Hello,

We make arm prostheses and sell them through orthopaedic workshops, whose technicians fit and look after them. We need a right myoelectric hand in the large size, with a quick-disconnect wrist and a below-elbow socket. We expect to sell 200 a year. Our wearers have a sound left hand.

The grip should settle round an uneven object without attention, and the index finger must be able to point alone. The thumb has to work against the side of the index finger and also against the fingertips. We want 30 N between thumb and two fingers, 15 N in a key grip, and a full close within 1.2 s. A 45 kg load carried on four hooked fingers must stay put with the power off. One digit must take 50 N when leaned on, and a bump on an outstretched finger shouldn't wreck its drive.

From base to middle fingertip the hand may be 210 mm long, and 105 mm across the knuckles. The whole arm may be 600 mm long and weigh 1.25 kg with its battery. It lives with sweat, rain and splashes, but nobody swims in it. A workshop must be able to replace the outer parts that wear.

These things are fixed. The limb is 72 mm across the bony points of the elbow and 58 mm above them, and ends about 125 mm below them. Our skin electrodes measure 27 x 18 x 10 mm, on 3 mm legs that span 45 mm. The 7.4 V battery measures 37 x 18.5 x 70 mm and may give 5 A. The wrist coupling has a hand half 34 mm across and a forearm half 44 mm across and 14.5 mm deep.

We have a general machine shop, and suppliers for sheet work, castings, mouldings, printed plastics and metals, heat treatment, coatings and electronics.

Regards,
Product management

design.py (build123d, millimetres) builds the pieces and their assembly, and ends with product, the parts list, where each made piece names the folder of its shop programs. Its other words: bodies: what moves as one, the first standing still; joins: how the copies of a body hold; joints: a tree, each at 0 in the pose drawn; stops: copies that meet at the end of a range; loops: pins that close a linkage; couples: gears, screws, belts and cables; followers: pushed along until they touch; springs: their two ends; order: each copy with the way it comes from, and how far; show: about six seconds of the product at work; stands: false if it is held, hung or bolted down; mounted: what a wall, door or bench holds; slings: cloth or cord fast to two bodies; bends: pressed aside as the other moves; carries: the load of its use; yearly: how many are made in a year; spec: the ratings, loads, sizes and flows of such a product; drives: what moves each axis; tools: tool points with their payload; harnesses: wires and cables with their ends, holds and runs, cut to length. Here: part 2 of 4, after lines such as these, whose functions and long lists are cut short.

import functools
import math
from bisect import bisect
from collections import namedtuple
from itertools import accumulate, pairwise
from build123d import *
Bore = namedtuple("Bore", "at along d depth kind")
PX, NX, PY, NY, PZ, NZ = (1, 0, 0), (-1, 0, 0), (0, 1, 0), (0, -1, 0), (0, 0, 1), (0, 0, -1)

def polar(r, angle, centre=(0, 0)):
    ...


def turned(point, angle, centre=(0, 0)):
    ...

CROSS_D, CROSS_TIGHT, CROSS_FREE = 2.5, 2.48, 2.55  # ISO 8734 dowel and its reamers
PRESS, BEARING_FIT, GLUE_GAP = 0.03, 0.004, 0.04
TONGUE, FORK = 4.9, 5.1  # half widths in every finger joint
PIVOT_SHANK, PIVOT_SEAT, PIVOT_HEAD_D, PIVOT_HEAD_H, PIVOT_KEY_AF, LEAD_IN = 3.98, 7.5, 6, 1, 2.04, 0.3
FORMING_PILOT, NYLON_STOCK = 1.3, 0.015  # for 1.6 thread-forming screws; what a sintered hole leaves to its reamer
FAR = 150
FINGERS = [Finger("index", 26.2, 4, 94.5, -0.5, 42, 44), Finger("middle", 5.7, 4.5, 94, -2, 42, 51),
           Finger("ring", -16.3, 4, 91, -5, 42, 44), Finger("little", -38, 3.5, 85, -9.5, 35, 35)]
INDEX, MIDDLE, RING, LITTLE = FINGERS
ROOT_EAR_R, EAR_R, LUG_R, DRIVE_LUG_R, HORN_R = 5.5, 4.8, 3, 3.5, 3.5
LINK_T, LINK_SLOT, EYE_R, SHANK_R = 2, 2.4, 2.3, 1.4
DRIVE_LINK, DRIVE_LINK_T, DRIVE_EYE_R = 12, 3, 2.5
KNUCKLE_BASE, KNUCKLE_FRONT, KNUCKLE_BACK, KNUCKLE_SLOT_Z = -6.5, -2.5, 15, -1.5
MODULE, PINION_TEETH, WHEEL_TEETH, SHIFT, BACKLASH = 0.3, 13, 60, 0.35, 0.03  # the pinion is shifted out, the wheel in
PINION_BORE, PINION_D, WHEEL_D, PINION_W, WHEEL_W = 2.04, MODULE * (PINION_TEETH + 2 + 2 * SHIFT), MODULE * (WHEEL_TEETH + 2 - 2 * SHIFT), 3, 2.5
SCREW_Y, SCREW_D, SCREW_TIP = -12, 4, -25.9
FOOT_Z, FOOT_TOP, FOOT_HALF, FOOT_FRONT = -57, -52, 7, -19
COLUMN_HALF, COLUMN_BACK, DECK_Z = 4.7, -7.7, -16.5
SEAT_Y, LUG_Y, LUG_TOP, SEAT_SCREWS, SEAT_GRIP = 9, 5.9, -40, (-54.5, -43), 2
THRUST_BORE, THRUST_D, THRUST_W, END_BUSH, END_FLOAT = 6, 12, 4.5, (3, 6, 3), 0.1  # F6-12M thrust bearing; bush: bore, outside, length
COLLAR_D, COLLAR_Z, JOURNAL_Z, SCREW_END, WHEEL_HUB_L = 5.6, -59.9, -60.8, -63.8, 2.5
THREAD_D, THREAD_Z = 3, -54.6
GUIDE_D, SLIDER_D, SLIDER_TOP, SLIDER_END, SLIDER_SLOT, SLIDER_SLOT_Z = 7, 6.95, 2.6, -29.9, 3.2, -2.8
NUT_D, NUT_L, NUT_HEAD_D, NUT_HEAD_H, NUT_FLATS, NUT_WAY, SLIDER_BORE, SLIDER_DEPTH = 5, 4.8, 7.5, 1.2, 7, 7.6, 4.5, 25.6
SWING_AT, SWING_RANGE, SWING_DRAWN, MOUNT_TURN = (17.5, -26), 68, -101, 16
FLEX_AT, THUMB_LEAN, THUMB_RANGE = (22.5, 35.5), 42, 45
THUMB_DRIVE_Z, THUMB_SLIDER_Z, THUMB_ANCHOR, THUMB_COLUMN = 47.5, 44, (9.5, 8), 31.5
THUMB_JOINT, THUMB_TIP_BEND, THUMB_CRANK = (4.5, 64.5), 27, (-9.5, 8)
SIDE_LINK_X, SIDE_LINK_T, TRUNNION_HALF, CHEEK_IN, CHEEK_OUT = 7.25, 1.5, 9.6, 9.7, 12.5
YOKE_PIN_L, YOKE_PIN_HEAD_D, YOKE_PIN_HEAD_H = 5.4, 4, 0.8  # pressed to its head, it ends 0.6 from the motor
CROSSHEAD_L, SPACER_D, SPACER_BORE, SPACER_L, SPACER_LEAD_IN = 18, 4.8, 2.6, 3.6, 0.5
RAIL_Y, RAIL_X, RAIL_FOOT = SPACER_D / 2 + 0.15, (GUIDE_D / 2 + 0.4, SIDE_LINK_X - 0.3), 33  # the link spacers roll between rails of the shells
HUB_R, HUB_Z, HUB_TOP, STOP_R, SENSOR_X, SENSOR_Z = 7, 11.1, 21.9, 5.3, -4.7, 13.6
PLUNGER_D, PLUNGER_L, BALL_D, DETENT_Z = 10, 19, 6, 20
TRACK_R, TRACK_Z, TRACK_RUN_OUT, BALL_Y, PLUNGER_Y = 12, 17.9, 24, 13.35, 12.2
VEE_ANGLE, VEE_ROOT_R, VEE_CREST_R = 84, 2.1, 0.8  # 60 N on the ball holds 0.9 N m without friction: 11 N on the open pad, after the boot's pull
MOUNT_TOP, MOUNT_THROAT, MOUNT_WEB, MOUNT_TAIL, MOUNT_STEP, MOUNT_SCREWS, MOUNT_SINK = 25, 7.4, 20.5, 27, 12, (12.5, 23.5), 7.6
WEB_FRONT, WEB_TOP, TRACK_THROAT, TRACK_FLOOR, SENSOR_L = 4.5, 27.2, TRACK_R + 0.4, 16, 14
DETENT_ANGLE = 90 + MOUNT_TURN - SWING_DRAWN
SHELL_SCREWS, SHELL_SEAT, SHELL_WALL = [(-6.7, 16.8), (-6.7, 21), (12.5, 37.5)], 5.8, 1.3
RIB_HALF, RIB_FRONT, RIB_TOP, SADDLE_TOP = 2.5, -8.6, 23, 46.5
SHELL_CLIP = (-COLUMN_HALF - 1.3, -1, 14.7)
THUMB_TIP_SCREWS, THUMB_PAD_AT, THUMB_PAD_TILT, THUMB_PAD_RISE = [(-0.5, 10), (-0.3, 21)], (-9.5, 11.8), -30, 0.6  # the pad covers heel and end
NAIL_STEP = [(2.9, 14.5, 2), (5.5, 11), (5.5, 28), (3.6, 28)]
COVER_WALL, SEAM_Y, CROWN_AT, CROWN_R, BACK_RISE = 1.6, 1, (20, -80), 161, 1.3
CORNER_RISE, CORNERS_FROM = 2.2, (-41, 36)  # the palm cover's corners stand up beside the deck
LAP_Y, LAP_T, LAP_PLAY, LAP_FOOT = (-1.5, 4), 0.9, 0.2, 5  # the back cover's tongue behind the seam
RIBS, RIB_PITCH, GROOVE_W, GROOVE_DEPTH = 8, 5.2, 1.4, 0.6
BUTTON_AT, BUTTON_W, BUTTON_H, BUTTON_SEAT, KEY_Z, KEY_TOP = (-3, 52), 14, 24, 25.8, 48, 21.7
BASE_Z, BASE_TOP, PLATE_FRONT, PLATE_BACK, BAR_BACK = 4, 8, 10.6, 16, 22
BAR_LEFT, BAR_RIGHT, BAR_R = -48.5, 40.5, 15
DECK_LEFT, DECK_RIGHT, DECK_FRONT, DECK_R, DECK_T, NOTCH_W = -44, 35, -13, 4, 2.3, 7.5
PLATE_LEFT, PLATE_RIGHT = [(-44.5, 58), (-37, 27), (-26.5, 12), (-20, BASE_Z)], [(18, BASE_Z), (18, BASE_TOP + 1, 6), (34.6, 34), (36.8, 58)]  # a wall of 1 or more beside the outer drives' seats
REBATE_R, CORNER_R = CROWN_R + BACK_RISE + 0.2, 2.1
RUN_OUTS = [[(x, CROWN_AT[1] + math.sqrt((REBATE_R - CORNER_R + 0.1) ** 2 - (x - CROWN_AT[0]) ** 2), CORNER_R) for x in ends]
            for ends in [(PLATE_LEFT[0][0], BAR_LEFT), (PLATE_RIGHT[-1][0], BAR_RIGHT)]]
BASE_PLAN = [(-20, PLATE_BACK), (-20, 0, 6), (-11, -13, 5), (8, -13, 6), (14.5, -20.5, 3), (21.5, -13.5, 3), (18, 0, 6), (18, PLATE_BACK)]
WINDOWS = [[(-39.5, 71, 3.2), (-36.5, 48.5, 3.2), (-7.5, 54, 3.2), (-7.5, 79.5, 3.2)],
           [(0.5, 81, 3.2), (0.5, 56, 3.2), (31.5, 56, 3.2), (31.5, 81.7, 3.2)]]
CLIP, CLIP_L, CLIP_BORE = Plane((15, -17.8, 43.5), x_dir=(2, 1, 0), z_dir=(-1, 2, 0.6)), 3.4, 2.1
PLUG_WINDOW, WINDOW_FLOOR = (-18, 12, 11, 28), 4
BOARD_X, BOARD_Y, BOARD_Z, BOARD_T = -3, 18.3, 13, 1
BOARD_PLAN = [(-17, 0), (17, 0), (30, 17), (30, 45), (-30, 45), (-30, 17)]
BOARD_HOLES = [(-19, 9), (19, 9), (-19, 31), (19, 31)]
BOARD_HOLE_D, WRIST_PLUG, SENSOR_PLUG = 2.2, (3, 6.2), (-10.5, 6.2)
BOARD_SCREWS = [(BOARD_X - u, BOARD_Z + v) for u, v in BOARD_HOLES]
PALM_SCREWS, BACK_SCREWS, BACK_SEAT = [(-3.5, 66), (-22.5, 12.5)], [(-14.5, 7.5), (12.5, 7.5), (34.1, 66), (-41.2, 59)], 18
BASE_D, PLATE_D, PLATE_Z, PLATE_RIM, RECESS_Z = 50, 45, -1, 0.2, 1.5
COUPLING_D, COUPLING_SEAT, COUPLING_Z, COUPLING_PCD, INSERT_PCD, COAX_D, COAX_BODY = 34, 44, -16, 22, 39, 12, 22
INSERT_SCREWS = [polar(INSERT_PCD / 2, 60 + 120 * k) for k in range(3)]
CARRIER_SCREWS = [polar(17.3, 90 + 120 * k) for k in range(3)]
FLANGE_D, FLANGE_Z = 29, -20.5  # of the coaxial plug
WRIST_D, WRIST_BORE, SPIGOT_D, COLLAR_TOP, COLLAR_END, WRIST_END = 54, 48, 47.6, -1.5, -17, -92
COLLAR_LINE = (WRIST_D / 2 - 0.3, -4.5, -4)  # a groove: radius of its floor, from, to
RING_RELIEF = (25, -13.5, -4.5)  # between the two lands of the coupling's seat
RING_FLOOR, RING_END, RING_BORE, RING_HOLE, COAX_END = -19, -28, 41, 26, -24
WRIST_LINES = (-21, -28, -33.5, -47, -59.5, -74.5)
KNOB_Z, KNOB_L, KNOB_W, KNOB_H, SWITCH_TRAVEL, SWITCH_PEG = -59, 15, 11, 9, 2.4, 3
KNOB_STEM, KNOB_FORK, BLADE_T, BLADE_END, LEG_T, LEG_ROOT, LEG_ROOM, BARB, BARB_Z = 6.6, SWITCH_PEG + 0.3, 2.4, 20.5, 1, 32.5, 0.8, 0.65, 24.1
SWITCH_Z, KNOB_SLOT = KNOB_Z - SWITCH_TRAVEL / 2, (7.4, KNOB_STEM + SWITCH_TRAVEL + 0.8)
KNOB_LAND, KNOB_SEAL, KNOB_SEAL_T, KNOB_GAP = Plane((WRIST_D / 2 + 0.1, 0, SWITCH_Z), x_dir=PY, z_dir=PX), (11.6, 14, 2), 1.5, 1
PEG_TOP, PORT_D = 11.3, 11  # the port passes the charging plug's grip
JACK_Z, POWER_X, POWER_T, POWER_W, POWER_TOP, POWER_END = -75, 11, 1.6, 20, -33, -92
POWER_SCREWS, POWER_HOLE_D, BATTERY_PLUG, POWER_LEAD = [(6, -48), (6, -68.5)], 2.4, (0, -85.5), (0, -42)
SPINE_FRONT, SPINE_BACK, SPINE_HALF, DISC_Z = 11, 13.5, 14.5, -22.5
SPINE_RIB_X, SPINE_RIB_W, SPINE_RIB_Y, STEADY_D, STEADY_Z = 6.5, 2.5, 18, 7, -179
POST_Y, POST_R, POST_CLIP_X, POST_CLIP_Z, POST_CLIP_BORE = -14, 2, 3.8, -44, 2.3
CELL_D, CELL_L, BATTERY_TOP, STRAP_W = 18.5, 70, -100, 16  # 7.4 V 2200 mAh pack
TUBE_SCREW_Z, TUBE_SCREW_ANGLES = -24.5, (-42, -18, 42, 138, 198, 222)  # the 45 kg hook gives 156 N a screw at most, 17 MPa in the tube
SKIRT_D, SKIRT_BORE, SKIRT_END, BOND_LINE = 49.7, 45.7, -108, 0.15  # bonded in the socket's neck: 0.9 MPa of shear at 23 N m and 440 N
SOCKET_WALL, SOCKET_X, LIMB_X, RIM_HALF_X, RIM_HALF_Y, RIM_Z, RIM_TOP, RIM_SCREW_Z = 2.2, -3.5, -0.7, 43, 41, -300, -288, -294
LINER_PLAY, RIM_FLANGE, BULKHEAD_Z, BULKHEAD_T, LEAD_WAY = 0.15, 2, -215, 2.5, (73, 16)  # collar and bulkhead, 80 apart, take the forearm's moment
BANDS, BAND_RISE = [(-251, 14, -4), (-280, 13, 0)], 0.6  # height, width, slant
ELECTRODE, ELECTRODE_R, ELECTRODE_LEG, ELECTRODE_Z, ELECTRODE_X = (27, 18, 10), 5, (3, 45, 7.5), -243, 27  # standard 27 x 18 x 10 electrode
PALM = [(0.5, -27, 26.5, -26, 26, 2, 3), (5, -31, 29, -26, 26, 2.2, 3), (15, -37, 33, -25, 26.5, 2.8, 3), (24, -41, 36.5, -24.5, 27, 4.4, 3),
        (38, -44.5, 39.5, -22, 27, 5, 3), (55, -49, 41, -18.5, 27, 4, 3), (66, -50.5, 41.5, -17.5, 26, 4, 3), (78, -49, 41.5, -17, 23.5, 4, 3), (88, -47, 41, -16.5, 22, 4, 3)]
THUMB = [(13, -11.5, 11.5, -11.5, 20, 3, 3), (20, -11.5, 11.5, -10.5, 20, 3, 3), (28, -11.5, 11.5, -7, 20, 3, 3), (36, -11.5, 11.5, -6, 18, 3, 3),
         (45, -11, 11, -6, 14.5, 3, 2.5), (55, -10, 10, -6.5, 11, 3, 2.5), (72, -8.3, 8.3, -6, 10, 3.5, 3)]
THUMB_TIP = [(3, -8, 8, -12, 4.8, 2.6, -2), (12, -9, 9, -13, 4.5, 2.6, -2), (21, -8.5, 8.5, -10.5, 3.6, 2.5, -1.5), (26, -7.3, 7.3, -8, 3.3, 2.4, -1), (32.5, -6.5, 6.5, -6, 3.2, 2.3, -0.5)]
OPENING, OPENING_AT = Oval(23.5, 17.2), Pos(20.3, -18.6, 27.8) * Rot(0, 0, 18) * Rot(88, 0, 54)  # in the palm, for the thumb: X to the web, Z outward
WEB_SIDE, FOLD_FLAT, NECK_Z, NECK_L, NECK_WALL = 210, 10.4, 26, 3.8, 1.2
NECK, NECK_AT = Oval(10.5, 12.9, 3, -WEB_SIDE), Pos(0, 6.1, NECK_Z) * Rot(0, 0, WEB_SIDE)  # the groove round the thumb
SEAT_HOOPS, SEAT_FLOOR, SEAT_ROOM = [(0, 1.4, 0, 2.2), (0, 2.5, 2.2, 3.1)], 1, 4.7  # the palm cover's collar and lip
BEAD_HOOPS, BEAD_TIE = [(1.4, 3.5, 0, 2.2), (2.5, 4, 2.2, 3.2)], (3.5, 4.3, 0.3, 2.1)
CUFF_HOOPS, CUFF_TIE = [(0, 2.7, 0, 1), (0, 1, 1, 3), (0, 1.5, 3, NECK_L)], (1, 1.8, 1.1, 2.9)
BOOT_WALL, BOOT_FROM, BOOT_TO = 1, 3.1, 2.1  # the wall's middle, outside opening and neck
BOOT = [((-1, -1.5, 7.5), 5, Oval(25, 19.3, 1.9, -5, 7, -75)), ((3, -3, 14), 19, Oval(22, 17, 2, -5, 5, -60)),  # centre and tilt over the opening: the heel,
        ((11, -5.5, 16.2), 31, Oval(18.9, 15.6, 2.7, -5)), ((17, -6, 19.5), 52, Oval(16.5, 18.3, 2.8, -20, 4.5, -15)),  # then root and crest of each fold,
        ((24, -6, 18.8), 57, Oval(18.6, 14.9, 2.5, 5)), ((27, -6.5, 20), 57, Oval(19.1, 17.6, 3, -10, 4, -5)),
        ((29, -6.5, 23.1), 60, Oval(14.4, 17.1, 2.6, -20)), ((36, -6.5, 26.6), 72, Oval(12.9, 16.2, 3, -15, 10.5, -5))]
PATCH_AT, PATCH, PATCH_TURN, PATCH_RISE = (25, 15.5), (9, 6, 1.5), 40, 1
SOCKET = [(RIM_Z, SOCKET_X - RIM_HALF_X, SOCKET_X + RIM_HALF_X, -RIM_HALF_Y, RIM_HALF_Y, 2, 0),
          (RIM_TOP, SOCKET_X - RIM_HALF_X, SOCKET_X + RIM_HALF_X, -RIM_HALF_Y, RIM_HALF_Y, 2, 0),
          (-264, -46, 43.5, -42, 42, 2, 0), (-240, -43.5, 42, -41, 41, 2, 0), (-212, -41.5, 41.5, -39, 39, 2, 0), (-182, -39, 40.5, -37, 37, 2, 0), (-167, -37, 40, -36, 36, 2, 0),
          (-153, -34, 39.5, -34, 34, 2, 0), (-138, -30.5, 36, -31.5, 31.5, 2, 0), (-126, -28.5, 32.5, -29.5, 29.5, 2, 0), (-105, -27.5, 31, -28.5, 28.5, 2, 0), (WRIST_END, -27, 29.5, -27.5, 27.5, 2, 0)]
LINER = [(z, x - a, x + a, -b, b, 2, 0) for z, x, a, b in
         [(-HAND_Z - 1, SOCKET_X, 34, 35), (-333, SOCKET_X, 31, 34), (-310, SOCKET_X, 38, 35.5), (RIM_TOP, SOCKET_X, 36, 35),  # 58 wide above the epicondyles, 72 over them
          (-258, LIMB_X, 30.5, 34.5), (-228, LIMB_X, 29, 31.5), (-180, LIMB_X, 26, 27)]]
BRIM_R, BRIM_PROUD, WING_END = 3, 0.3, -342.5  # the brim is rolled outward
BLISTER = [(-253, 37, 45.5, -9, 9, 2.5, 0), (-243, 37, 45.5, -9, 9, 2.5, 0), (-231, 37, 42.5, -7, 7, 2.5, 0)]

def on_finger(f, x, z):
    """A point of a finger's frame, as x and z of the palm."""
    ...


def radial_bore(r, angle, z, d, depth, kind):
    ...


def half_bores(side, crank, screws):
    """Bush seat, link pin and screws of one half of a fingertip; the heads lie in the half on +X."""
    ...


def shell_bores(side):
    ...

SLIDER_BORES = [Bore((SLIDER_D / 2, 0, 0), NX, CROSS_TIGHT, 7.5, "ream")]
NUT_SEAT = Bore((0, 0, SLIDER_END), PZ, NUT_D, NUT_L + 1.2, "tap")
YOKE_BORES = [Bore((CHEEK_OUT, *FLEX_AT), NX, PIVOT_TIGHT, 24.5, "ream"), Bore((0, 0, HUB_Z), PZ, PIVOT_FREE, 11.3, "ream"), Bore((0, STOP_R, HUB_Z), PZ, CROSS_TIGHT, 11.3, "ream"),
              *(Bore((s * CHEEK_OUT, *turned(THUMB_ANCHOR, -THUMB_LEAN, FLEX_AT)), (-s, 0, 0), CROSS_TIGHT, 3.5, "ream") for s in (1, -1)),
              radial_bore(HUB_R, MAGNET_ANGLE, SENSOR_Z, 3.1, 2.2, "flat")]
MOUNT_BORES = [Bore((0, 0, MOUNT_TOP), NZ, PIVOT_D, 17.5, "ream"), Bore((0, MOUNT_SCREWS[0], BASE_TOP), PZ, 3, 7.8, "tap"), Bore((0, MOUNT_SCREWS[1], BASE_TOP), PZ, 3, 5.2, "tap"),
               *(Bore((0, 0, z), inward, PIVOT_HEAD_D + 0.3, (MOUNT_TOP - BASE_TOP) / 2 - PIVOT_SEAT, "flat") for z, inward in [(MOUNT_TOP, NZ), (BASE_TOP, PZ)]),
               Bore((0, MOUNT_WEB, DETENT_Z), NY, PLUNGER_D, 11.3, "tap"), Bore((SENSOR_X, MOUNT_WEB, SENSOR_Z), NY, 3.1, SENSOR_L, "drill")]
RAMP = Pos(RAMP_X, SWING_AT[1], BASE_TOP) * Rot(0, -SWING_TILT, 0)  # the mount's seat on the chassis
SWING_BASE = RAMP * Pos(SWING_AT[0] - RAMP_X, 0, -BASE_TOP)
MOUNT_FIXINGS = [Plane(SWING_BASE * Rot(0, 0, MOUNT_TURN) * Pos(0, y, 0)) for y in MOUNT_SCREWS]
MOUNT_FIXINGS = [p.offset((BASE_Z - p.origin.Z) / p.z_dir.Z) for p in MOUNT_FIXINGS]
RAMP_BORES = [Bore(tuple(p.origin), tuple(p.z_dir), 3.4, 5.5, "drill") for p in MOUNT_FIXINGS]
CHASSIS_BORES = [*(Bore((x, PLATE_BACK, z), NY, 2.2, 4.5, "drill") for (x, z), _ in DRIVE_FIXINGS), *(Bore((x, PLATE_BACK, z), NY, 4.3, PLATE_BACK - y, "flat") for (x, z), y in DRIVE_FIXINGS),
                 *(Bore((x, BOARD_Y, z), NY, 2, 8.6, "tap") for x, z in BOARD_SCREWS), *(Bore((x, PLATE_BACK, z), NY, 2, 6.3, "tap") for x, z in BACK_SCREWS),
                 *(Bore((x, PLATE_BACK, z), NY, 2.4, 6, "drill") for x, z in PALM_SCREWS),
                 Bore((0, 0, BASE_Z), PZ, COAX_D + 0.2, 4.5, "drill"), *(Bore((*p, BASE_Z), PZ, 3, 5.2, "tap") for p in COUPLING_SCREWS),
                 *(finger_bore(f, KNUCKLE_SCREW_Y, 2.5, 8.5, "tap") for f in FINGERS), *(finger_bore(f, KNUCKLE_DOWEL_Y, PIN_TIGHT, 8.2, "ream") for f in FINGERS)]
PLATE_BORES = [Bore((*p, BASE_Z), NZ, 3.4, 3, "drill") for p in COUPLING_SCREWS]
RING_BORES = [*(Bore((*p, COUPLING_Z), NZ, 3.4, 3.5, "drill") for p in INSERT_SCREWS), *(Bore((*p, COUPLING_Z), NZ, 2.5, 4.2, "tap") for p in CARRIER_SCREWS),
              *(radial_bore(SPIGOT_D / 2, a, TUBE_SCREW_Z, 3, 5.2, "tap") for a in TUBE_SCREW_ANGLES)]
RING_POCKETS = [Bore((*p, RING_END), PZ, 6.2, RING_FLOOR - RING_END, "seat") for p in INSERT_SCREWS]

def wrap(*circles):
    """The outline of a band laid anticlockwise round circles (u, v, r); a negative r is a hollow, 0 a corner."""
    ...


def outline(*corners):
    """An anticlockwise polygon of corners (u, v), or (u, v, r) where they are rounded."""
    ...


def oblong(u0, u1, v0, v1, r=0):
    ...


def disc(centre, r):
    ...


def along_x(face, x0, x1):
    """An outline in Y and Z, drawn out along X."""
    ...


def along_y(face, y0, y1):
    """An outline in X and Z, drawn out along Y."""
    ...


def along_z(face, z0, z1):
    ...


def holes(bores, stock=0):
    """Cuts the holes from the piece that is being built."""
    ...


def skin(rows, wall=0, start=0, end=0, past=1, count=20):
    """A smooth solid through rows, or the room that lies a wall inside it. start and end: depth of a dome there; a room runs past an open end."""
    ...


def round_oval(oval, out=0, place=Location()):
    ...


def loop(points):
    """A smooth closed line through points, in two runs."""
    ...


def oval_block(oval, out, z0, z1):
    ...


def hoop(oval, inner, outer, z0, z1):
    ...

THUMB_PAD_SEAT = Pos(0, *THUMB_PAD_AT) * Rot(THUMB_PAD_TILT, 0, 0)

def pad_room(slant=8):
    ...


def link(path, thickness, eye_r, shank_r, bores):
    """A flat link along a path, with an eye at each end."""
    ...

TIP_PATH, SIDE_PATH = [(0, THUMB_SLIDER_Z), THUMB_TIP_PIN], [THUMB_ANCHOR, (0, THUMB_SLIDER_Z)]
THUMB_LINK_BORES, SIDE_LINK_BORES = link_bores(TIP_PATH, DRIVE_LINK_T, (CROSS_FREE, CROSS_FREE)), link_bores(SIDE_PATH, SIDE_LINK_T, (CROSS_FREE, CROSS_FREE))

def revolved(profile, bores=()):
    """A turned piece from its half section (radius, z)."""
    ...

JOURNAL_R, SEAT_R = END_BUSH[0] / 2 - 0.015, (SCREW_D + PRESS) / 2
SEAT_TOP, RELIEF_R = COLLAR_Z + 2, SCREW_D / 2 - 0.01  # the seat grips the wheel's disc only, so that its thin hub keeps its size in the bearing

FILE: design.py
LEAD_SCREW = [(JOURNAL_R - LEAD_IN, SCREW_END), (JOURNAL_R, SCREW_END + LEAD_IN), (JOURNAL_R, JOURNAL_Z + END_FLOAT),
              (COLLAR_D / 2, JOURNAL_Z + END_FLOAT), (COLLAR_D / 2, COLLAR_Z), (SEAT_R, COLLAR_Z), (SEAT_R, SEAT_TOP), (RELIEF_R, SEAT_TOP + LEAD_IN), (RELIEF_R, THREAD_Z - LEAD_IN),
              (RELIEF_R - LEAD_IN, THREAD_Z), (THREAD_D / 2, THREAD_Z), (THREAD_D / 2, SCREW_TIP - LEAD_IN), (THREAD_D / 2 - LEAD_IN, SCREW_TIP)]


def make_lead_screw():
    """A grip draws its collar against wheel and thrust bearing; a push sets the collar on the end bush."""
    with BuildPart() as screw:
        with BuildSketch(Plane.XZ):
            add(outline((0, SCREW_END), *LEAD_SCREW, (0, SCREW_TIP)))
        revolve(axis=Axis.Z)
    return screw.part


def make_slider():
    with BuildPart() as slider:
        with BuildSketch(Plane.XY.offset(SLIDER_END)):
            Circle(SLIDER_D / 2)
        extrude(amount=SLIDER_TOP - SLIDER_END)
        chamfer(slider.edges().filter_by(GeomType.CIRCLE), LEAD_IN)
        with Locations((0, 0, SLIDER_SLOT_Z)):
            Box(SLIDER_SLOT, FAR, FAR, align=(Align.CENTER, Align.CENTER, Align.MIN), mode=Mode.SUBTRACT)
        holes([Bore((0, 0, SLIDER_END), PZ, SLIDER_BORE, SLIDER_DEPTH, "drill"), NUT_SEAT, *SLIDER_BORES])
    return slider.part


def make_drive_nut():  # screws into the slider up to its head
    with BuildPart() as nut:
        with BuildSketch():
            Circle(NUT_D / 2)
        extrude(amount=NUT_L)
        chamfer(nut.edges().sort_by(Axis.Z)[-1], LEAD_IN)
        with BuildSketch():
            Circle(NUT_HEAD_D / 2)
            Rectangle(NUT_HEAD_D + 1, NUT_FLATS, mode=Mode.INTERSECT)
        extrude(amount=-NUT_HEAD_H)
        Hole(THREAD_D / 2)
    return nut.part


def spur_gear(teeth, shift, tip_d, width, bore):
    pitch_r, pressure = MODULE * teeth / 2, math.radians(20)
    base_r, root_r = pitch_r * math.cos(pressure), pitch_r - (1.25 - shift) * MODULE

    def flank(r, middle, side):
        roll = math.acos(min(base_r / r, 1))
        half = (MODULE * (math.pi / 2 + 2 * shift * math.tan(pressure)) - BACKLASH) / (2 * pitch_r) + math.tan(pressure) - pressure - math.tan(roll) + roll
        return polar(r, middle + side * math.degrees(half))

    with BuildPart() as gear:
        with BuildSketch():
            edges = []
            for middle in (360 * k / teeth for k in range(teeth)):
                up, down = ([flank(r, middle, side) for r in (root_r, pitch_r, tip_d / 2)] for side in (-1, 1))
                edges += [Edge.make_three_point_arc(*up), Edge.make_line(up[2], down[2]), Edge.make_three_point_arc(*down[::-1]),
                          Edge.make_line(down[0], flank(root_r, middle + 360 / teeth, -1))]
            add(Face(Wire(edges)))
            Circle(bore / 2, mode=Mode.SUBTRACT)
        extrude(amount=width)
    return gear.part


def make_pinion():
    return spur_gear(PINION_TEETH, SHIFT, PINION_D, PINION_W, PINION_BORE)


def make_wheel():
    with BuildPart() as wheel:
        add(spur_gear(WHEEL_TEETH, -SHIFT, WHEEL_D, WHEEL_W, SCREW_D))
        with BuildSketch(Plane.XY.offset(WHEEL_W)):  # the hub centres the thrust bearing's shaft washer
            Circle((THRUST_BORE + BEARING_FIT) / 2)
            Circle(SCREW_D / 2, mode=Mode.SUBTRACT)
        extrude(amount=WHEEL_HUB_L)
        chamfer(wheel.edges().group_by(Axis.Z)[-1].sort_by(SortBy.RADIUS)[-1], LEAD_IN)
    return wheel.part


# ======== Thumb

STOP_ANGLES = [SWING_DRAWN - MOUNT_TURN + 90 - SWING_RANGE * k / 2 for k in range(3)]


def make_thumb_mount():
    with BuildPart() as mount:
        with BuildSketch(Plane.XY.offset(BASE_TOP)):
            add(wrap((0, 0, HUB_R), (HUB_R, MOUNT_WEB, 0), (0, MOUNT_TAIL - 3.5, 3.5), (-HUB_R, MOUNT_WEB, 0)))
        extrude(amount=WEB_TOP - BASE_TOP)
        with BuildSketch(Plane.YZ):
            add(oblong(-FAR, MOUNT_THROAT, HUB_Z - 0.1, HUB_TOP + 0.1))
            add(oblong(-FAR, TRACK_THROAT, TRACK_FLOOR, HUB_TOP + 0.1))
            add(oblong(-FAR, WEB_FRONT, MOUNT_TOP, FAR))
            add(oblong(MOUNT_WEB, FAR, MOUNT_STEP, FAR))
        extrude(amount=FAR, both=True, mode=Mode.SUBTRACT)
        with BuildSketch(Plane.XY.offset(HUB_TOP)):  # the ends of this notch stop the swing; the thumb comes out through its open side
            for (x, y), (u, v) in pairwise(polar(STOP_R, a) for a in STOP_ANGLES):
                add(wrap(*((*p, CROSS_D / 2 + 0.05) for p in [(x, y), (u, v), (u, -2 * HUB_R), (x, -2 * HUB_R)])))
        extrude(amount=FAR, mode=Mode.SUBTRACT)
        holes(MOUNT_BORES)
    return mount.part


def make_thumb_yoke():
    vees, apex = (DETENT_ANGLE, DETENT_ANGLE + SWING_RANGE), (BALL_Y - BALL_D / 2 / math.sin(math.radians(VEE_ANGLE / 2)), 0)
    with BuildPart() as yoke:
        with BuildSketch(Plane.YZ):
            add(wrap((-HUB_R - 1, HUB_Z, 0), (7, HUB_Z + 5, 5), (*turned(THUMB_ANCHOR, -THUMB_LEAN, FLEX_AT), LUG_R), (*FLEX_AT, 5),
                     (7.5, HUB_TOP + 4.5, -4.5), (-HUB_R - 1, HUB_TOP, 0)))
        extrude(amount=CHEEK_OUT, both=True)
        with BuildSketch():
            add(wrap((0, 0, HUB_R), (CHEEK_OUT + 1, 10, 0), (CHEEK_OUT + 1, FAR, 0), (-CHEEK_OUT - 1, FAR, 0), (-CHEEK_OUT - 1, 10, 0)))
        extrude(amount=FAR, mode=Mode.INTERSECT)
        with BuildSketch(Plane.XY.offset(TRACK_Z)) as track:  # the plunger's hardened track, with a vee for each position
            Circle(TRACK_R)
            add(wrap((0, 0, HUB_R - 0.3), (-FAR, 0, 0), (-FAR, -FAR, 0), (*polar(TRACK_R, vees[1] + TRACK_RUN_OUT), 0)), mode=Mode.INTERSECT)
            add(outline((-TRACK_R, 0), (-HUB_R + 1, 0), (-HUB_R + 1, 9), (-CHEEK_OUT, 9), (-CHEEK_OUT, 6)))
            for angle in vees:
                add(outline(*((*turned(p, angle), r) for p, r in [(apex, VEE_ROOT_R), (polar(8, -VEE_ANGLE / 2, apex), 0), (polar(8, VEE_ANGLE / 2, apex), 0)])), mode=Mode.SUBTRACT)
            fillet([v for v in track.vertices() if abs(math.hypot(v.X, v.Y) - TRACK_R) < 1e-4 and any(math.dist((v.X, v.Y), polar(TRACK_R, a)) < BALL_D / 2 for a in vees)], VEE_CREST_R)
        extrude(amount=HUB_TOP - TRACK_Z)
        with BuildSketch(Plane.XZ):
            add(oblong(-CHEEK_IN, CHEEK_IN, HUB_TOP, FAR))
        extrude(amount=FAR, both=True, mode=Mode.SUBTRACT)
        with BuildSketch():  # room for the gear cap
            add(oblong(-CHEEK_IN, CHEEK_IN, 10, FAR, 4.2))
        extrude(amount=FAR, mode=Mode.SUBTRACT)
        holes(YOKE_BORES)
    return yoke.part

def thumb_shell(side):
    (joint_y, joint_z), guide = THUMB_JOINT, SIDE_LINK_X + SIDE_LINK_T + 0.25
    with BuildPart() as room:
        add(skin(THUMB, SHELL_WALL))
        with BuildSketch(Plane.XZ):  # flat sides guide the side links
            add(outline((-guide, 0), (guide, 0), (guide, 47), (FORK, 51), (FORK, 80), (-FORK, 80), (-FORK, 51), (-guide, 47)))
        extrude(amount=FAR, both=True, mode=Mode.INTERSECT)
        with BuildSketch(Plane.YZ):  # saddle that bears on the housing's column and runs on as the front rail, and the upper screw's boss
            add(oblong(-FAR, -RAIL_Y, 0, SADDLE_TOP))
            add(wrap((*SHELL_SCREWS[2], 2.4), (SHELL_SCREWS[2][0] + 8, SHELL_SCREWS[2][1], 2.4)))
        extrude(amount=FAR, both=True, mode=Mode.SUBTRACT)
        with BuildSketch(Plane.YZ.offset(side * RAIL_X[0])):  # back rail, on a web that arches over the motor's lead
            add(outline((RAIL_Y, RAIL_FOOT), (RAIL_Y + 2, RAIL_FOOT), (RAIL_Y + 5, RAIL_FOOT + 3, 3), (FAR, RAIL_FOOT + 3), (FAR, SADDLE_TOP), (RAIL_Y, SADDLE_TOP)))
        extrude(amount=side * (RAIL_X[1] - RAIL_X[0]), mode=Mode.SUBTRACT)
        add(NECK_AT * hoop(NECK, -NECK_WALL, 4, -NECK_WALL, NECK_L + NECK_WALL), mode=Mode.SUBTRACT)
        with BuildSketch(Plane(SHELL_CLIP)):  # clips the motor's lead
            add(oblong(-5, 1.2, -5, 2.3))
            Circle(CLIP_BORE / 2, mode=Mode.SUBTRACT)
            Rectangle(2, 1.1, align=(Align.MIN, Align.CENTER), mode=Mode.SUBTRACT)
        extrude(amount=CLIP_L / 2 + 0.2, both=True, mode=Mode.SUBTRACT)
    with BuildPart() as shell:
        add(skin(THUMB))
        with BuildSketch(Plane.YZ):
            add(wrap((-20, 0, 0), (30, 0, 0), (30, 30, 0), (joint_y, joint_z, EAR_R), (-6, 51.5, 0), (-20, 51.5, 0)))
        extrude(amount=FAR, both=True, mode=Mode.INTERSECT)
        with Locations(Rot(0, 0, WEB_SIDE) * Pos(FOLD_FLAT, 0, 0)):  # room for the boot's folds when the thumb closes on the palm
            Box(FAR, FAR, NECK_Z + 1, align=(Align.MIN, Align.CENTER, Align.MIN), mode=Mode.SUBTRACT)
        add(NECK_AT * oval_block(NECK, 4, 0, NECK_L), mode=Mode.SUBTRACT)  # groove for the boot's cuff
        add(NECK_AT * oval_block(NECK, 0, 0, NECK_L))
        add(room.part, mode=Mode.SUBTRACT)
        with BuildSketch(Plane.YZ):  # seat of the housing's rib
            add(outline((RIB_FRONT - 0.3, 0), (0, 0), (0, RIB_TOP + 4.3), (-COLUMN_HALF + 0.3, RIB_TOP + 4.3), (RIB_FRONT - 0.3, RIB_TOP - 1)))
        extrude(amount=RIB_HALF, both=True, mode=Mode.SUBTRACT)
        for half, y0, y1, z0, z1 in [(FORK, -2, 20, joint_z - 8, 80), (DRIVE_LINK_T / 2 + 0.4, -10, 0, 46, 60), (COLUMN_HALF + 0.15, -COLUMN_HALF - 0.1, 0, 0, THUMB_COLUMN + 0.3),
                                     (GUIDE_D / 2 + 0.4, -COLUMN_HALF - 0.1, 0, 0, SADDLE_TOP + 1), (CROSSHEAD_L / 2 + 0.3, -1.6, 1.6, THUMB_COLUMN, THUMB_SLIDER_Z + 1.8)]:
            add(along_x(oblong(y0, y1, z0, z1), -half, half), mode=Mode.SUBTRACT)  # fork, link notch, seat of the column, ways of slider and crosshead pin
        with BuildSketch(Plane.YZ):  # way of the side links
            add(outline((-RAIL_Y, RAIL_FOOT), (RAIL_Y, NECK_Z - 2), (RAIL_Y, SADDLE_TOP), (-RAIL_Y, SADDLE_TOP, EYE_R)))
        extrude(amount=guide, both=True, mode=Mode.SUBTRACT)
        split(bisect_by=Plane.YZ, keep=Keep.TOP if side > 0 else Keep.BOTTOM)
        holes(shell_bores(side), NYLON_STOCK)
    return shell.part


def make_thumb_shell():
    return thumb_shell(-1)


def make_thumb_cap():
    return thumb_shell(1)


def thumb_tip(side):
    with BuildPart() as half:
        add(skin(THUMB_TIP, end=5))
        with BuildSketch(Plane.YZ):
            add(outline((-16, 0), (8, 0), (8, EAR_R + 0.4), (-2, EAR_R + 0.4), (-16, 13)))
            add(outline(*NAIL_STEP))
        extrude(amount=12, both=True, mode=Mode.SUBTRACT)
        with BuildSketch(Plane.YZ):  # tongue and crank
            add(wrap((0, 0, EAR_R - 0.3), (2.5, 12, 0), (-9, 12, 0), (*THUMB_CRANK, LUG_R), (-6.3, 3.4, -1.5)))
        extrude(amount=TONGUE, both=True)
        with BuildSketch(Plane.YZ):
            add(wrap((*THUMB_CRANK, DRIVE_EYE_R + 0.5), (-18, 8, 0), (-18, -5, 0), (-2.5, -5, 0)))
        extrude(amount=DRIVE_LINK_T / 2 + 0.2, both=True, mode=Mode.SUBTRACT)
        add(THUMB_PAD_SEAT * pad_room(THUMB_PAD_TILT), mode=Mode.SUBTRACT)
        split(bisect_by=Plane.YZ, keep=Keep.TOP if side > 0 else Keep.BOTTOM)
        holes(half_bores(side, THUMB_CRANK, THUMB_TIP_SCREWS), NYLON_STOCK)
    return half.part


def make_thumb_tip():
    return thumb_tip(-1)


def make_thumb_tip_cap():
    return thumb_tip(1)


def make_thumb_pad():
    with BuildPart() as pad:
        add(THUMB_PAD_SEAT.inverse() * skin(THUMB_TIP, -THUMB_PAD_RISE, end=5))
        add(pad_room(THUMB_PAD_TILT), mode=Mode.INTERSECT)
    return pad.part


def make_thumb_link():
    return link(TIP_PATH, DRIVE_LINK_T, DRIVE_EYE_R, 1.5, THUMB_LINK_BORES)


def make_side_link():
    return link(SIDE_PATH, SIDE_LINK_T, EYE_R, 1.6, SIDE_LINK_BORES)


def make_yoke_pin():
    with BuildPart() as pin:
        with BuildSketch():
            Circle(YOKE_PIN_HEAD_D / 2)
        extrude(amount=-YOKE_PIN_HEAD_H)
        with BuildSketch():
            Circle(CROSS_D / 2)
        extrude(amount=YOKE_PIN_L)
        chamfer(pin.edges().sort_by(Axis.Z)[-1], LEAD_IN)
    return pin.part


def make_link_spacer():  # keeps a side link out against the shell, and carries the shell on the crosshead pin
    with BuildPart() as spacer:
        add(sleeve(SPACER_BORE, SPACER_D, 0, SPACER_L))
        chamfer(spacer.edges().group_by(Axis.Z)[-1].sort_by(SortBy.RADIUS)[-1], SPACER_LEAD_IN)
    return spacer.part


YOKE_AT = SWING_BASE * Rot(0, 0, SWING_DRAWN)
THUMB_AT = YOKE_AT * Pos(0, *FLEX_AT) * Rot(-THUMB_LEAN, 0, 0)
BOOT_SEAT = THUMB_AT.inverse() * OPENING_AT


def boot_line(points, steps=8):
    """Places and headings of the boot's wall from bead to cuff, on a curve that rounds each fold."""
    chords = [b - a for a, b in pairwise(points)]
    ways = [Plane(BOOT_SEAT).z_dir, *((u.normalized() + v.normalized()).normalized() for u, v in pairwise(chords)), Vector(PZ)]
    spans = [Edge.make_bezier(a, a + u * (chord.length / 3), b - v * (chord.length / 3), b) for (a, b), (u, v), chord in zip(pairwise(points), pairwise(ways), chords)]
    return [*((span @ (k / steps), span % (k / steps)) for span in spans for k in range(steps)), (points[-1], ways[-1])]


@functools.cache
def boot_skin(out):
    """What lies within that distance outside the middle of the boot's wall."""
    rings = [round_oval(OPENING, BOOT_FROM, BOOT_SEAT * Pos(0, 0, BEAD_HOOPS[-1][-1])),
             *(round_oval(oval, 0, BOOT_SEAT * Pos(*centre) * Rot(0, tilt, 0)) for centre, tilt, oval in BOOT), round_oval(NECK, BOOT_TO, NECK_AT)]
    sections = []
    for ring in zip(*map(boot_line, zip(*rings))):
        across = [ring[(k + 1) % len(ring)][0] - ring[k - 1][0] for k in range(len(ring))]
        sections.append(loop([p + side.cross(on).normalized() * out for (p, on), side in zip(ring, across)]))
    return Solid.make_loft(sections)


def make_thumb_boot():
    """Neoprene of 25 Shore A, tied in a groove at each end. Its folds hold 57 mm of wall on the web side, where the opposed thumb needs 47: it pulls with 0.1 N m at most."""
    with BuildPart() as boot:
        with BuildSketch(THUMB_AT.inverse() * Plane.XZ.offset(-SWING_AT[1] + 5).location), Locations(PATCH_AT):  # raised patch over the yoke
            RectangleRounded(*PATCH, rotation=PATCH_TURN)
        extrude(amount=30)
        add(Pos(*Plane(THUMB_AT.inverse()).y_dir * -PATCH_RISE) * boot_skin(BOOT_WALL / 2), mode=Mode.INTERSECT)
        add(boot_skin(BOOT_WALL / 2))
        add(boot_skin(-BOOT_WALL / 2), mode=Mode.SUBTRACT)
        add([*(BOOT_SEAT * hoop(OPENING, *sizes) for sizes in BEAD_HOOPS), *(NECK_AT * hoop(NECK, *sizes) for sizes in CUFF_HOOPS)])
    return boot.part


# ======== Palm

def deck_plan(gap=0):
    return outline((DECK_LEFT - gap, PLATE_BACK), (DECK_LEFT - gap, DECK_FRONT - gap, DECK_R), (DECK_RIGHT + gap, DECK_FRONT - gap, DECK_R), (DECK_RIGHT + gap, PLATE_BACK))


def finger_steps(z, half=6.5):
    """A line across the palm, from the thumb side, that is square to each finger at that depth."""
    return [on_finger(INDEX, 20, z), *[on_finger(f, x, z) for f in FINGERS for x in (half, -half)][1:-1], on_finger(LITTLE, -20, z)]


def make_chassis():
    top, under = finger_steps(KNUCKLE_BASE), finger_steps(DECK_Z)
    with BuildPart() as head:  # knuckle bar and the deck that takes the drives' thrust
        with BuildSketch(Plane.XZ):
            add(outline(*top, *under[::-1]))
        extrude(amount=FAR, both=True)
        with BuildSketch():
            add(outline((BAR_LEFT, SEAM_Y), (BAR_RIGHT, SEAM_Y), (BAR_RIGHT, BAR_BACK, BAR_R), (BAR_LEFT, BAR_BACK, BAR_R)))
            add(deck_plan())
        extrude(amount=FAR, mode=Mode.INTERSECT)
        with BuildSketch(Plane.XZ.offset(-SEAM_Y)):
            add(outline((FAR, FAR), (-FAR, FAR), *finger_steps(DECK_Z + DECK_T)[::-1]))
        extrude(amount=FAR, mode=Mode.SUBTRACT)
        with BuildSketch(Plane.XZ):  # rebates for the back cover
            add(disc(CROWN_AT, REBATE_R))
            add(oblong(PLATE_LEFT[0][0], PLATE_RIGHT[-1][0], -FAR, FAR), mode=Mode.SUBTRACT)
        extrude(amount=FAR, both=True, mode=Mode.SUBTRACT)
        add(along_y(disc(CROWN_AT, REBATE_R), PLATE_BACK, FAR), mode=Mode.SUBTRACT)
    with BuildPart() as ramp:
        with BuildSketch(Plane.XY.offset(BASE_TOP)):
            add(outline(*BASE_PLAN))
        extrude(amount=BASE_TOP)
        split(bisect_by=Plane(RAMP), keep=Keep.BOTTOM)
    with BuildPart() as chassis:
        with BuildSketch(Plane.XZ.offset(-PLATE_BACK)):
            add(outline(*PLATE_LEFT, *PLATE_RIGHT, (PLATE_RIGHT[-1][0], 81), (0, 81), (PLATE_LEFT[0][0], 69)))
        extrude(amount=PLATE_BACK - PLATE_FRONT)
        with BuildSketch(Plane.XY.offset(BASE_Z)):
            add(outline(*BASE_PLAN))
        extrude(amount=BASE_TOP - BASE_Z)
        add(ramp.part)
        with BuildSketch(Plane.XZ.offset(-BOARD_Y)), Locations(*BOARD_SCREWS):
            Circle(2.4)
        extrude(amount=BOARD_Y - PLATE_BACK)
        add(head.part)
        for f in FINGERS:  # each drive's seat and its slider's notch
            add(finger_at(f) * along_y(oblong(-FOOT_HALF - 0.05, FOOT_HALF + 0.05, FOOT_Z - 3.3, -30, 3.2), 0, SEAT_Y), mode=Mode.SUBTRACT)
            add(finger_at(f) * along_y(oblong(-NOTCH_W / 2, NOTCH_W / 2, -25, 0), -30, SCREW_Y + NOTCH_W / 2), mode=Mode.SUBTRACT)
        with BuildSketch(Plane.XZ.offset(-WINDOW_FLOOR)):  # cable ways
            for window in WINDOWS:
                add(outline(*window))
            add(oblong(*PLUG_WINDOW, 3.2))
        extrude(amount=-FAR, mode=Mode.SUBTRACT)
        with BuildSketch(Plane.XZ.offset(0.3 - SEAM_Y)):  # the cutter's way into the rebates' corners
            add([wrap(*ends) for ends in RUN_OUTS])
        extrude(amount=-FAR, mode=Mode.SUBTRACT)
        holes([*CHASSIS_BORES, *RAMP_BORES, *(Bore(p.offset(-1).origin, p.z_dir, MOUNT_SINK + 2, 0, "sink") for p in MOUNT_FIXINGS)])
    return chassis.part


def finger_at(f):
    return Pos(f.x, f.y, f.z) * Rot(0, f.fan, 0)


def make_palm_cover():
    with BuildPart() as room:
        add(skin(PALM, COVER_WALL, past=0.2))
        add(along_y(disc(CROWN_AT, CROWN_R - COVER_WALL), -FAR, FAR), mode=Mode.INTERSECT)
        add(OPENING_AT * oval_block(OPENING, SEAT_ROOM + SEAT_FLOOR, -SEAT_FLOOR, 12), mode=Mode.SUBTRACT)
    with BuildPart() as grooves:
        with BuildSketch(Plane.XZ.offset(4)), Locations(CROWN_AT):
            for k in range(1, RIBS + 1):
                Circle(CROWN_R - k * RIB_PITCH + GROOVE_W)
                Circle(CROWN_R - k * RIB_PITCH, mode=Mode.SUBTRACT)
        extrude(amount=30)
        add(along_y(outline((-60, 10), (0, 10), (2, 50), (14, 63), (60, 63), (60, 90), (-60, 90)), -FAR, 0), mode=Mode.INTERSECT)
        add(skin(PALM, GROOVE_DEPTH), mode=Mode.SUBTRACT)
    with BuildPart() as posts:
        with BuildSketch(Plane.XZ.offset(-PLATE_FRONT)), Locations(*PALM_SCREWS):
            Circle(2.9)
        extrude(amount=FAR)
        add(skin(PALM, 1), mode=Mode.INTERSECT)
    with BuildPart() as cover:
        add(OPENING_AT * oval_block(OPENING, BEAD_TIE[0], -12, 0))  # plinth of the boot's seat
        split(bisect_by=Plane.XY.offset(PALM[0][0]))
        add(skin(PALM))
        with BuildSketch(Plane.XZ.offset(0.15 - SEAM_Y)):
            add(disc(CROWN_AT, CROWN_R + CORNER_RISE))
            add(oblong(*CORNERS_FROM, 0, FAR), mode=Mode.SUBTRACT)
            add(disc(CROWN_AT, CROWN_R))
        extrude(amount=FAR, mode=Mode.INTERSECT)
        add(room.part, mode=Mode.SUBTRACT)
        add(along_z(deck_plan(0.3), 64, FAR), mode=Mode.SUBTRACT)
        add(grooves.part, mode=Mode.SUBTRACT)
        add(OPENING_AT * oval_block(OPENING, SEAT_ROOM, 0, 12), mode=Mode.SUBTRACT)
        add(OPENING_AT * oval_block(OPENING, 0, -8, 0), mode=Mode.SUBTRACT)
        add([OPENING_AT * hoop(OPENING, *sizes) for sizes in SEAT_HOOPS])
        add(posts.part)
        with BuildSketch(CLIP):  # clip for the thumb's lead
            Circle(CLIP_BORE / 2 + 1.6)
            Circle(CLIP_BORE / 2, mode=Mode.SUBTRACT)
            Rectangle(4, 1, rotation=45, align=(Align.MIN, Align.CENTER), mode=Mode.SUBTRACT)
        extrude(amount=CLIP_L / 2, both=True)
        holes(Bore((x, PLATE_FRONT, z), NY, 1.7, 9, "drill") for x, z in PALM_SCREWS)
    return cover.part


def make_back_cover():
    with BuildPart() as room:
        add(skin(PALM, COVER_WALL, past=0.2))
        with BuildSketch(Plane.XZ.offset(-PLATE_BACK)), Locations(*BACK_SCREWS):
            Circle(3.3)
        extrude(amount=-FAR, mode=Mode.SUBTRACT)
        with BuildSketch(Plane.XZ.offset(1.2 - BUTTON_SEAT)), Locations(BUTTON_AT):
            Ellipse(BUTTON_W / 2 + 1.5, BUTTON_H / 2 + 1.5)
        extrude(amount=-FAR, mode=Mode.SUBTRACT)
    with BuildPart() as tongue:
        add(skin(PALM, COVER_WALL / 2, past=0.2))
        split(bisect_by=Plane.XZ.offset(-SEAM_Y - 0.5), keep=Keep.BOTTOM)
        add(skin(PALM, COVER_WALL + LAP_PLAY, past=0.3))
        with BuildSketch(Plane.XZ.offset(-LAP_Y[1])):
            add(disc(CROWN_AT, CROWN_R - COVER_WALL - 0.4))
            add(oblong(-FAR, FAR, LAP_FOOT, FAR), mode=Mode.INTERSECT)
        extrude(amount=LAP_Y[1] - LAP_Y[0], mode=Mode.INTERSECT)
        add(skin(PALM, COVER_WALL + LAP_PLAY + LAP_T, past=0.2), mode=Mode.SUBTRACT)
    with BuildPart() as cover:
        add(skin(PALM))
        add(along_y(disc(CROWN_AT, CROWN_R + BACK_RISE), SEAM_Y + 0.15, FAR), mode=Mode.INTERSECT)
        add(room.part, mode=Mode.SUBTRACT)
        add(tongue.part)
        with BuildSketch(Plane.XZ.offset(-BUTTON_SEAT)), Locations(BUTTON_AT):
            Ellipse(BUTTON_W / 2 + 0.2, BUTTON_H / 2 + 0.2)
        extrude(amount=-FAR, mode=Mode.SUBTRACT)
        with BuildSketch(Plane.XZ), Locations(BUTTON_AT):
            Ellipse(BUTTON_W / 2 - 2, BUTTON_H / 2 - 2)
        extrude(amount=-FAR, mode=Mode.SUBTRACT)
        holes(Bore((x, 30, z), NY, d, 30 - y, "flat") for x, z in BACK_SCREWS for d, y in [(4.2, BACK_SEAT), (2.4, PLATE_BACK - 0.5)])
    return cover.part


def make_button():
    """Rubber membrane; its pip presses the key on the main board."""
    with BuildPart() as button:
        with BuildSketch():
            Ellipse(BUTTON_W / 2, BUTTON_H / 2)
        extrude(amount=1.5)
        fillet(button.edges().sort_by(Axis.Z)[-1], 0.6)
        with Locations((0, KEY_Z - BUTTON_AT[1])):
            Cone(1.3, 1.8, BUTTON_SEAT - KEY_TOP, align=(Align.CENTER, Align.CENTER, Align.MAX))
    return button.part


def make_main_board():
    with BuildPart() as board:
        with BuildSketch():
            add(outline(*BOARD_PLAN))
        extrude(amount=BOARD_T)
        with Locations(*BOARD_HOLES):
            Hole(BOARD_HOLE_D / 2)
    return board.part


# ======== Wrist and forearm

WRIST_PLATE = [(BASE_D / 2, PLATE_Z), (BASE_D / 2, PLATE_RIM), (PLATE_D / 2, PLATE_RIM), (PLATE_D / 2, BASE_Z - 0.5), (PLATE_D / 2 - 0.5, BASE_Z),
               (COAX_D / 2, BASE_Z), (COAX_D / 2, RECESS_Z), (COUPLING_D / 2, RECESS_Z), (COUPLING_D / 2, PLATE_Z + 0.5), (COUPLING_D / 2 + 0.5, PLATE_Z)]
WRIST_RING = [(SPIGOT_D / 2 - 0.5, RING_END), (SPIGOT_D / 2, RING_END + 0.5), (SPIGOT_D / 2, COLLAR_END), (WRIST_D / 2, COLLAR_END),
              (WRIST_D / 2, COLLAR_TOP - 0.8), (WRIST_D / 2 - 0.8, COLLAR_TOP),
              (COUPLING_SEAT / 2 + 0.5, COLLAR_TOP), (COUPLING_SEAT / 2, COLLAR_TOP - 0.5), (COUPLING_SEAT / 2, COUPLING_Z), (RING_HOLE / 2, COUPLING_Z),
              (RING_HOLE / 2, RING_FLOOR), (RING_BORE / 2, RING_FLOOR), (RING_BORE / 2, RING_END)]


def make_wrist_plate():
    return revolved(WRIST_PLATE, PLATE_BORES)


def make_wrist_ring():
    with BuildPart() as ring:
        with BuildSketch(Plane.XZ):
            add(outline(*WRIST_RING))
            add(oblong(COLLAR_LINE[0], FAR, *COLLAR_LINE[1:]), mode=Mode.SUBTRACT)
            add(oblong(0, *RING_RELIEF), mode=Mode.SUBTRACT)
        revolve(axis=Axis.Z)
        holes(RING_BORES + RING_POCKETS)
    return ring.part


def make_wrist_tube():
    with BuildPart() as tube:
        with BuildSketch(Plane.XZ):
            add(outline((SKIRT_BORE / 2, SKIRT_END), (SKIRT_D / 2 - 0.6, SKIRT_END), (SKIRT_D / 2, SKIRT_END + 0.6), (SKIRT_D / 2, WRIST_END),
                        (WRIST_D / 2 - 0.6, WRIST_END), (WRIST_D / 2, WRIST_END + 0.6), (WRIST_D / 2, COLLAR_END), (WRIST_BORE / 2, COLLAR_END),
                        (WRIST_BORE / 2, WRIST_END + 5), (SKIRT_BORE / 2, WRIST_END + 2)))
            with Locations(*((WRIST_D / 2 + 0.3, z) for z in WRIST_LINES)):
                Circle(0.7, mode=Mode.SUBTRACT)
        revolve(axis=Axis.Z)
        with BuildSketch(KNOB_LAND):  # flat for the knob's seal
            RectangleRounded(*KNOB_SEAL)
        extrude(amount=-1.5)
        with BuildSketch(Plane.YZ), Locations((0, SWITCH_Z)):  # flat for the knob's barbs
            Rectangle(KNOB_SLOT[0] + 2 * BARB + 1, KNOB_SLOT[1] + 1)
        extrude(amount=BARB_Z, mode=Mode.SUBTRACT)
        with BuildSketch(Plane.YZ):  # the knob's slot
            with Locations((0, SWITCH_Z)):
                Rectangle(*KNOB_SLOT)
            add(disc((0, JACK_Z), PORT_D / 2))
        extrude(amount=FAR, mode=Mode.SUBTRACT)
        holes(radial_bore(WRIST_D / 2, a, TUBE_SCREW_Z, d, 3.4, kind) for a in TUBE_SCREW_ANGLES for d, kind in [(3.4, "drill"), (6.8, "sink")])
    return tube.part

def make_knob():
    """Slides the battery switch; Z points out of the wrist, from its axis. Two barbed legs keep it in the tube, and press it on its seal."""
    under, leg_out, tip = KNOB_LAND.origin.X + KNOB_GAP, KNOB_SLOT[0] / 2 - 0.2, KNOB_SLOT[0] / 2 + BARB
    with BuildPart() as knob:
        with BuildSketch(Plane.XY.offset(under)):
            RectangleRounded(KNOB_W, KNOB_L, 2.5)
        extrude(amount=WRIST_D / 2 + KNOB_H - under, taper=4)
        fillet(knob.edges().group_by(Axis.Z)[-1], 1.5)
        with BuildSketch():  # room for the legs to spring, by 1.4% of strain
            Rectangle(2 * (leg_out + LEG_ROOM), KNOB_STEM + 2 * LEG_ROOM)
        extrude(amount=LEG_ROOT, mode=Mode.SUBTRACT)
        with BuildSketch(Plane.XZ):  # legs and blade
            add(outline((leg_out - LEG_T, BARB_Z - 2.4), (leg_out - 0.2, BARB_Z - 2.4), (tip, BARB_Z - 0.4), (tip, BARB_Z), (leg_out, BARB_Z), (leg_out, LEG_ROOT), (leg_out - LEG_T, LEG_ROOT)))
            mirror(about=Plane.YZ)
            add(oblong(-BLADE_T / 2, BLADE_T / 2, BLADE_END, LEG_ROOT))
        extrude(amount=KNOB_STEM / 2, both=True)
        with BuildSketch(Plane.YZ):  # fork for the switch's peg, which leaves it sideways when the unscrewed ring is turned
            add(outline((0, BLADE_END), (KNOB_FORK / 2 + 0.5, BLADE_END), (KNOB_FORK / 2, BLADE_END + 0.8), (KNOB_FORK / 2, BARB_Z + 0.4), (0, BARB_Z + 0.4)))
            mirror(about=Plane.YZ)
        extrude(amount=KNOB_W, both=True, mode=Mode.SUBTRACT)
    return knob.part


def make_knob_seal():
    """Self-adhesive closed-cell foam with a slip film; the knob squeezes it by a third and covers its hole in both positions."""
    with BuildPart() as seal:
        with BuildSketch():
            RectangleRounded(*KNOB_SEAL)
            Rectangle(*KNOB_SLOT, mode=Mode.SUBTRACT)
        extrude(amount=KNOB_SEAL_T)
    return seal.part


def make_carrier():
    floor = BATTERY_TOP - CELL_L
    with BuildPart() as carrier:
        with BuildSketch(Plane.XY.offset(DISC_Z)):  # the flat keys the coaxial plug
            Circle(RING_BORE / 2 - 0.2)
            Circle(COAX_BODY / 2 + 0.2, mode=Mode.SUBTRACT)
            add(oblong(-8, 8, COAX_BODY / 2 - 1.3, 14))
            with Locations(*CARRIER_SCREWS):
                Circle(1.45, mode=Mode.SUBTRACT)
            for x, y in INSERT_SCREWS:  # these heads bear on the ring
                add(wrap((x, y, 3.1), (2 * x, 2 * y, 3.1)), mode=Mode.SUBTRACT)
        extrude(amount=RING_FLOOR - DISC_Z)
        with BuildSketch(Plane.XY.offset(FLANGE_Z)):  # clamps the plug under the ring, so that it stays when the hand is pulled off
            Circle(FLANGE_D / 2 + 0.3)
        extrude(amount=FAR, mode=Mode.SUBTRACT)
        with BuildSketch(Plane.XZ.offset(-SPINE_BACK)):
            add(oblong(-SPINE_HALF, SPINE_HALF, floor - 2.5, DISC_Z))
        extrude(amount=SPINE_BACK - SPINE_FRONT)
        with BuildSketch(Plane.XY.offset(DISC_Z)):
            for x in (SPINE_RIB_X, -SPINE_RIB_X):
                add(oblong(x - SPINE_RIB_W / 2, x + SPINE_RIB_W / 2, SPINE_FRONT, SPINE_RIB_Y))
        extrude(amount=floor - 2.5 - DISC_Z)
        with BuildSketch(Plane.XY.offset(floor)):  # this peg steadies the battery's end in the inner socket's cup
            Circle(STEADY_D / 2)
        extrude(amount=STEADY_Z - floor)
        chamfer(carrier.edges().sort_by(Axis.Z)[0], 1.5)
        with BuildSketch(Plane.XY.offset(DISC_Z)), Locations((0, POST_Y)):
            Circle(POST_R)
        extrude(amount=POST_CLIP_Z - DISC_Z)
        with BuildSketch(Plane((0, POST_Y, POST_CLIP_Z))):  # the electrodes' leads are pressed in here as they are plugged
            SlotCenterToCenter(2 * POST_CLIP_X, POST_CLIP_BORE + 2.6)
            with GridLocations(2 * POST_CLIP_X, 0, 2, 1):
                Circle(POST_CLIP_BORE / 2, mode=Mode.SUBTRACT)
                Rectangle(1.3, 4, align=(Align.CENTER, Align.MAX), mode=Mode.SUBTRACT)
        extrude(amount=CLIP_L / 2, both=True)
        with BuildSketch(Plane.YZ):  # shelves round the battery
            add(oblong(-STEADY_D / 2 - 1, SPINE_FRONT, floor - 2.5, floor))
            add(oblong(SPINE_FRONT - 5, SPINE_FRONT, BATTERY_TOP + 0.3, BATTERY_TOP + 2.8))
        extrude(amount=SPINE_HALF, both=True)
        with BuildSketch(Plane.YZ.offset(POWER_X)):  # posts of the power board
            for y, z in POWER_SCREWS:
                add(wrap((y, z, 2.7), (SPINE_FRONT, z - 2.7, 0), (SPINE_FRONT, z + 2.7, 0)))
                add(disc((y, z), 0.85), mode=Mode.SUBTRACT)
        extrude(amount=-7)
    return carrier.part


def make_power_board():
    with BuildPart() as board:
        with BuildSketch():
            add(oblong(-POWER_W / 2, POWER_W / 2, POWER_END, POWER_TOP))
        extrude(amount=POWER_T)
        with Locations(*POWER_SCREWS):
            Hole(POWER_HOLE_D / 2)
    return board.part


RIM_FIXINGS = [Plane((*polar(r, a, (SOCKET_X, 0)), RIM_SCREW_Z), z_dir=(*polar(1, a), 0)) for r, a in [(RIM_HALF_X, 0), (RIM_HALF_Y, 90), (RIM_HALF_X, 180), (RIM_HALF_Y, 270)]]
RIM_PAD, RIM_PAD_D, RIM_INSERT = 0.4, 9, SOCKET_WALL + LINER_PLAY  # the screws take only the pull along the arm, 14 MPa at 45 kg
ELECTRODE_SEATS = [Plane((LIMB_X + s * ELECTRODE_X, 0, ELECTRODE_Z), x_dir=PZ, z_dir=(s, 0, 0)) for s in (1, -1)]


def round_electrode(gap):
    """The electrode's outline, that much larger all round."""
    length, width, _ = ELECTRODE
    return oblong(-length / 2 - gap, length / 2 + gap, -width / 2 - gap, width / 2 + gap, ELECTRODE_R + gap)


def make_outer_socket():
    with BuildPart() as bulkhead:  # bears on the inner socket near the limb's end
        with BuildSketch(Plane.XY.offset(BULKHEAD_Z)), Locations((LIMB_X, 0)):
            Rectangle(FAR, FAR)
            RectangleRounded(*LEAD_WAY, 3, mode=Mode.SUBTRACT)
        extrude(amount=BULKHEAD_T)
        add(skin(LINER, -LINER_PLAY, end=26, count=32), mode=Mode.SUBTRACT)
    with BuildPart() as bands:
        with BuildSketch(Plane.XZ):
            for z, width, slant in BANDS:
                with Locations((0, z)):
                    Rectangle(FAR, width, rotation=-slant)
        extrude(amount=FAR, both=True)
        add(skin(SOCKET, -BAND_RISE, count=32), mode=Mode.INTERSECT)
    with BuildPart() as room:
        add(skin(SOCKET, SOCKET_WALL, count=32))
        split(bisect_by=Plane.XY.offset(SKIRT_END), keep=Keep.BOTTOM)
        add(bulkhead.part, mode=Mode.SUBTRACT)
        for seat in ELECTRODE_SEATS:  # ribs stop an electrode before its legs can unsnap
            with BuildSketch(seat.offset(ELECTRODE[2] + 0.4)), GridLocations(0, 10, 1, 2):
                Rectangle(ELECTRODE[0] - 4, 2)
            extrude(amount=10, mode=Mode.SUBTRACT)
    with BuildPart() as socket:
        add(skin(SOCKET, count=32))
        fillet(socket.edges().group_by(Axis.Z)[-1], 1)
        add(bands.part)
        add(Pos(0, 0.5, 0) * skin(BLISTER, start=3, end=6))
        add(room.part, mode=Mode.SUBTRACT)
        for fixing in RIM_FIXINGS:
            with BuildSketch(fixing.offset(RIM_PAD)):
                Circle(RIM_PAD_D / 2)
            extrude(amount=-1.5)
        holes([Bore((0, 0, WRIST_END), NZ, SKIRT_D + 2 * BOND_LINE, WRIST_END - SKIRT_END + 1, "flat"), *(Bore(p.offset(1).origin, -p.z_dir, 3.4, 5, "flat") for p in RIM_FIXINGS)])
    return socket.part


def rolled_brim(bore, steps=24):
    """A round bead along the trimmed edge of the socket's bore, swept on pairs of tangent arcs."""
    sides = bore.faces().filter_by(GeomType.BSPLINE)
    cut = [e for f in bore.faces() - sides if f.center().Z < RIM_Z for e in f.edges()]
    edge = Wire([e for e in cut if cut.count(e) == 1])
    path = Edge.make_spline([p + sides.sort_by_distance(p)[0].normal_at(p) * (BRIM_R - BRIM_PROUD) for p in (edge @ (k / 64) for k in range(64))], periodic=True)
    arcs = []
    for (a, u), (b, v) in pairwise((path @ t, path % t) for t in (k % steps / steps for k in range(steps + 1))):
        chord, both = b - a, u + v
        reach = chord.dot(chord) / (chord.dot(both) + math.hypot(chord.dot(both), chord.length * (u - v).length))
        knee = (a + b + (u - v) * reach) / 2
        arcs += [Edge.make_tangent_arc(a, u, knee), Edge.make_tangent_arc(knee, chord - both * reach, b)]
    with BuildPart() as brim:
        for half in (arcs[:steps], arcs[steps:]):
            with BuildSketch(Plane(half[0] @ 0, z_dir=half[0] % 0)):
                Circle(BRIM_R)
            sweep(path=Wire(half))
    return brim.part
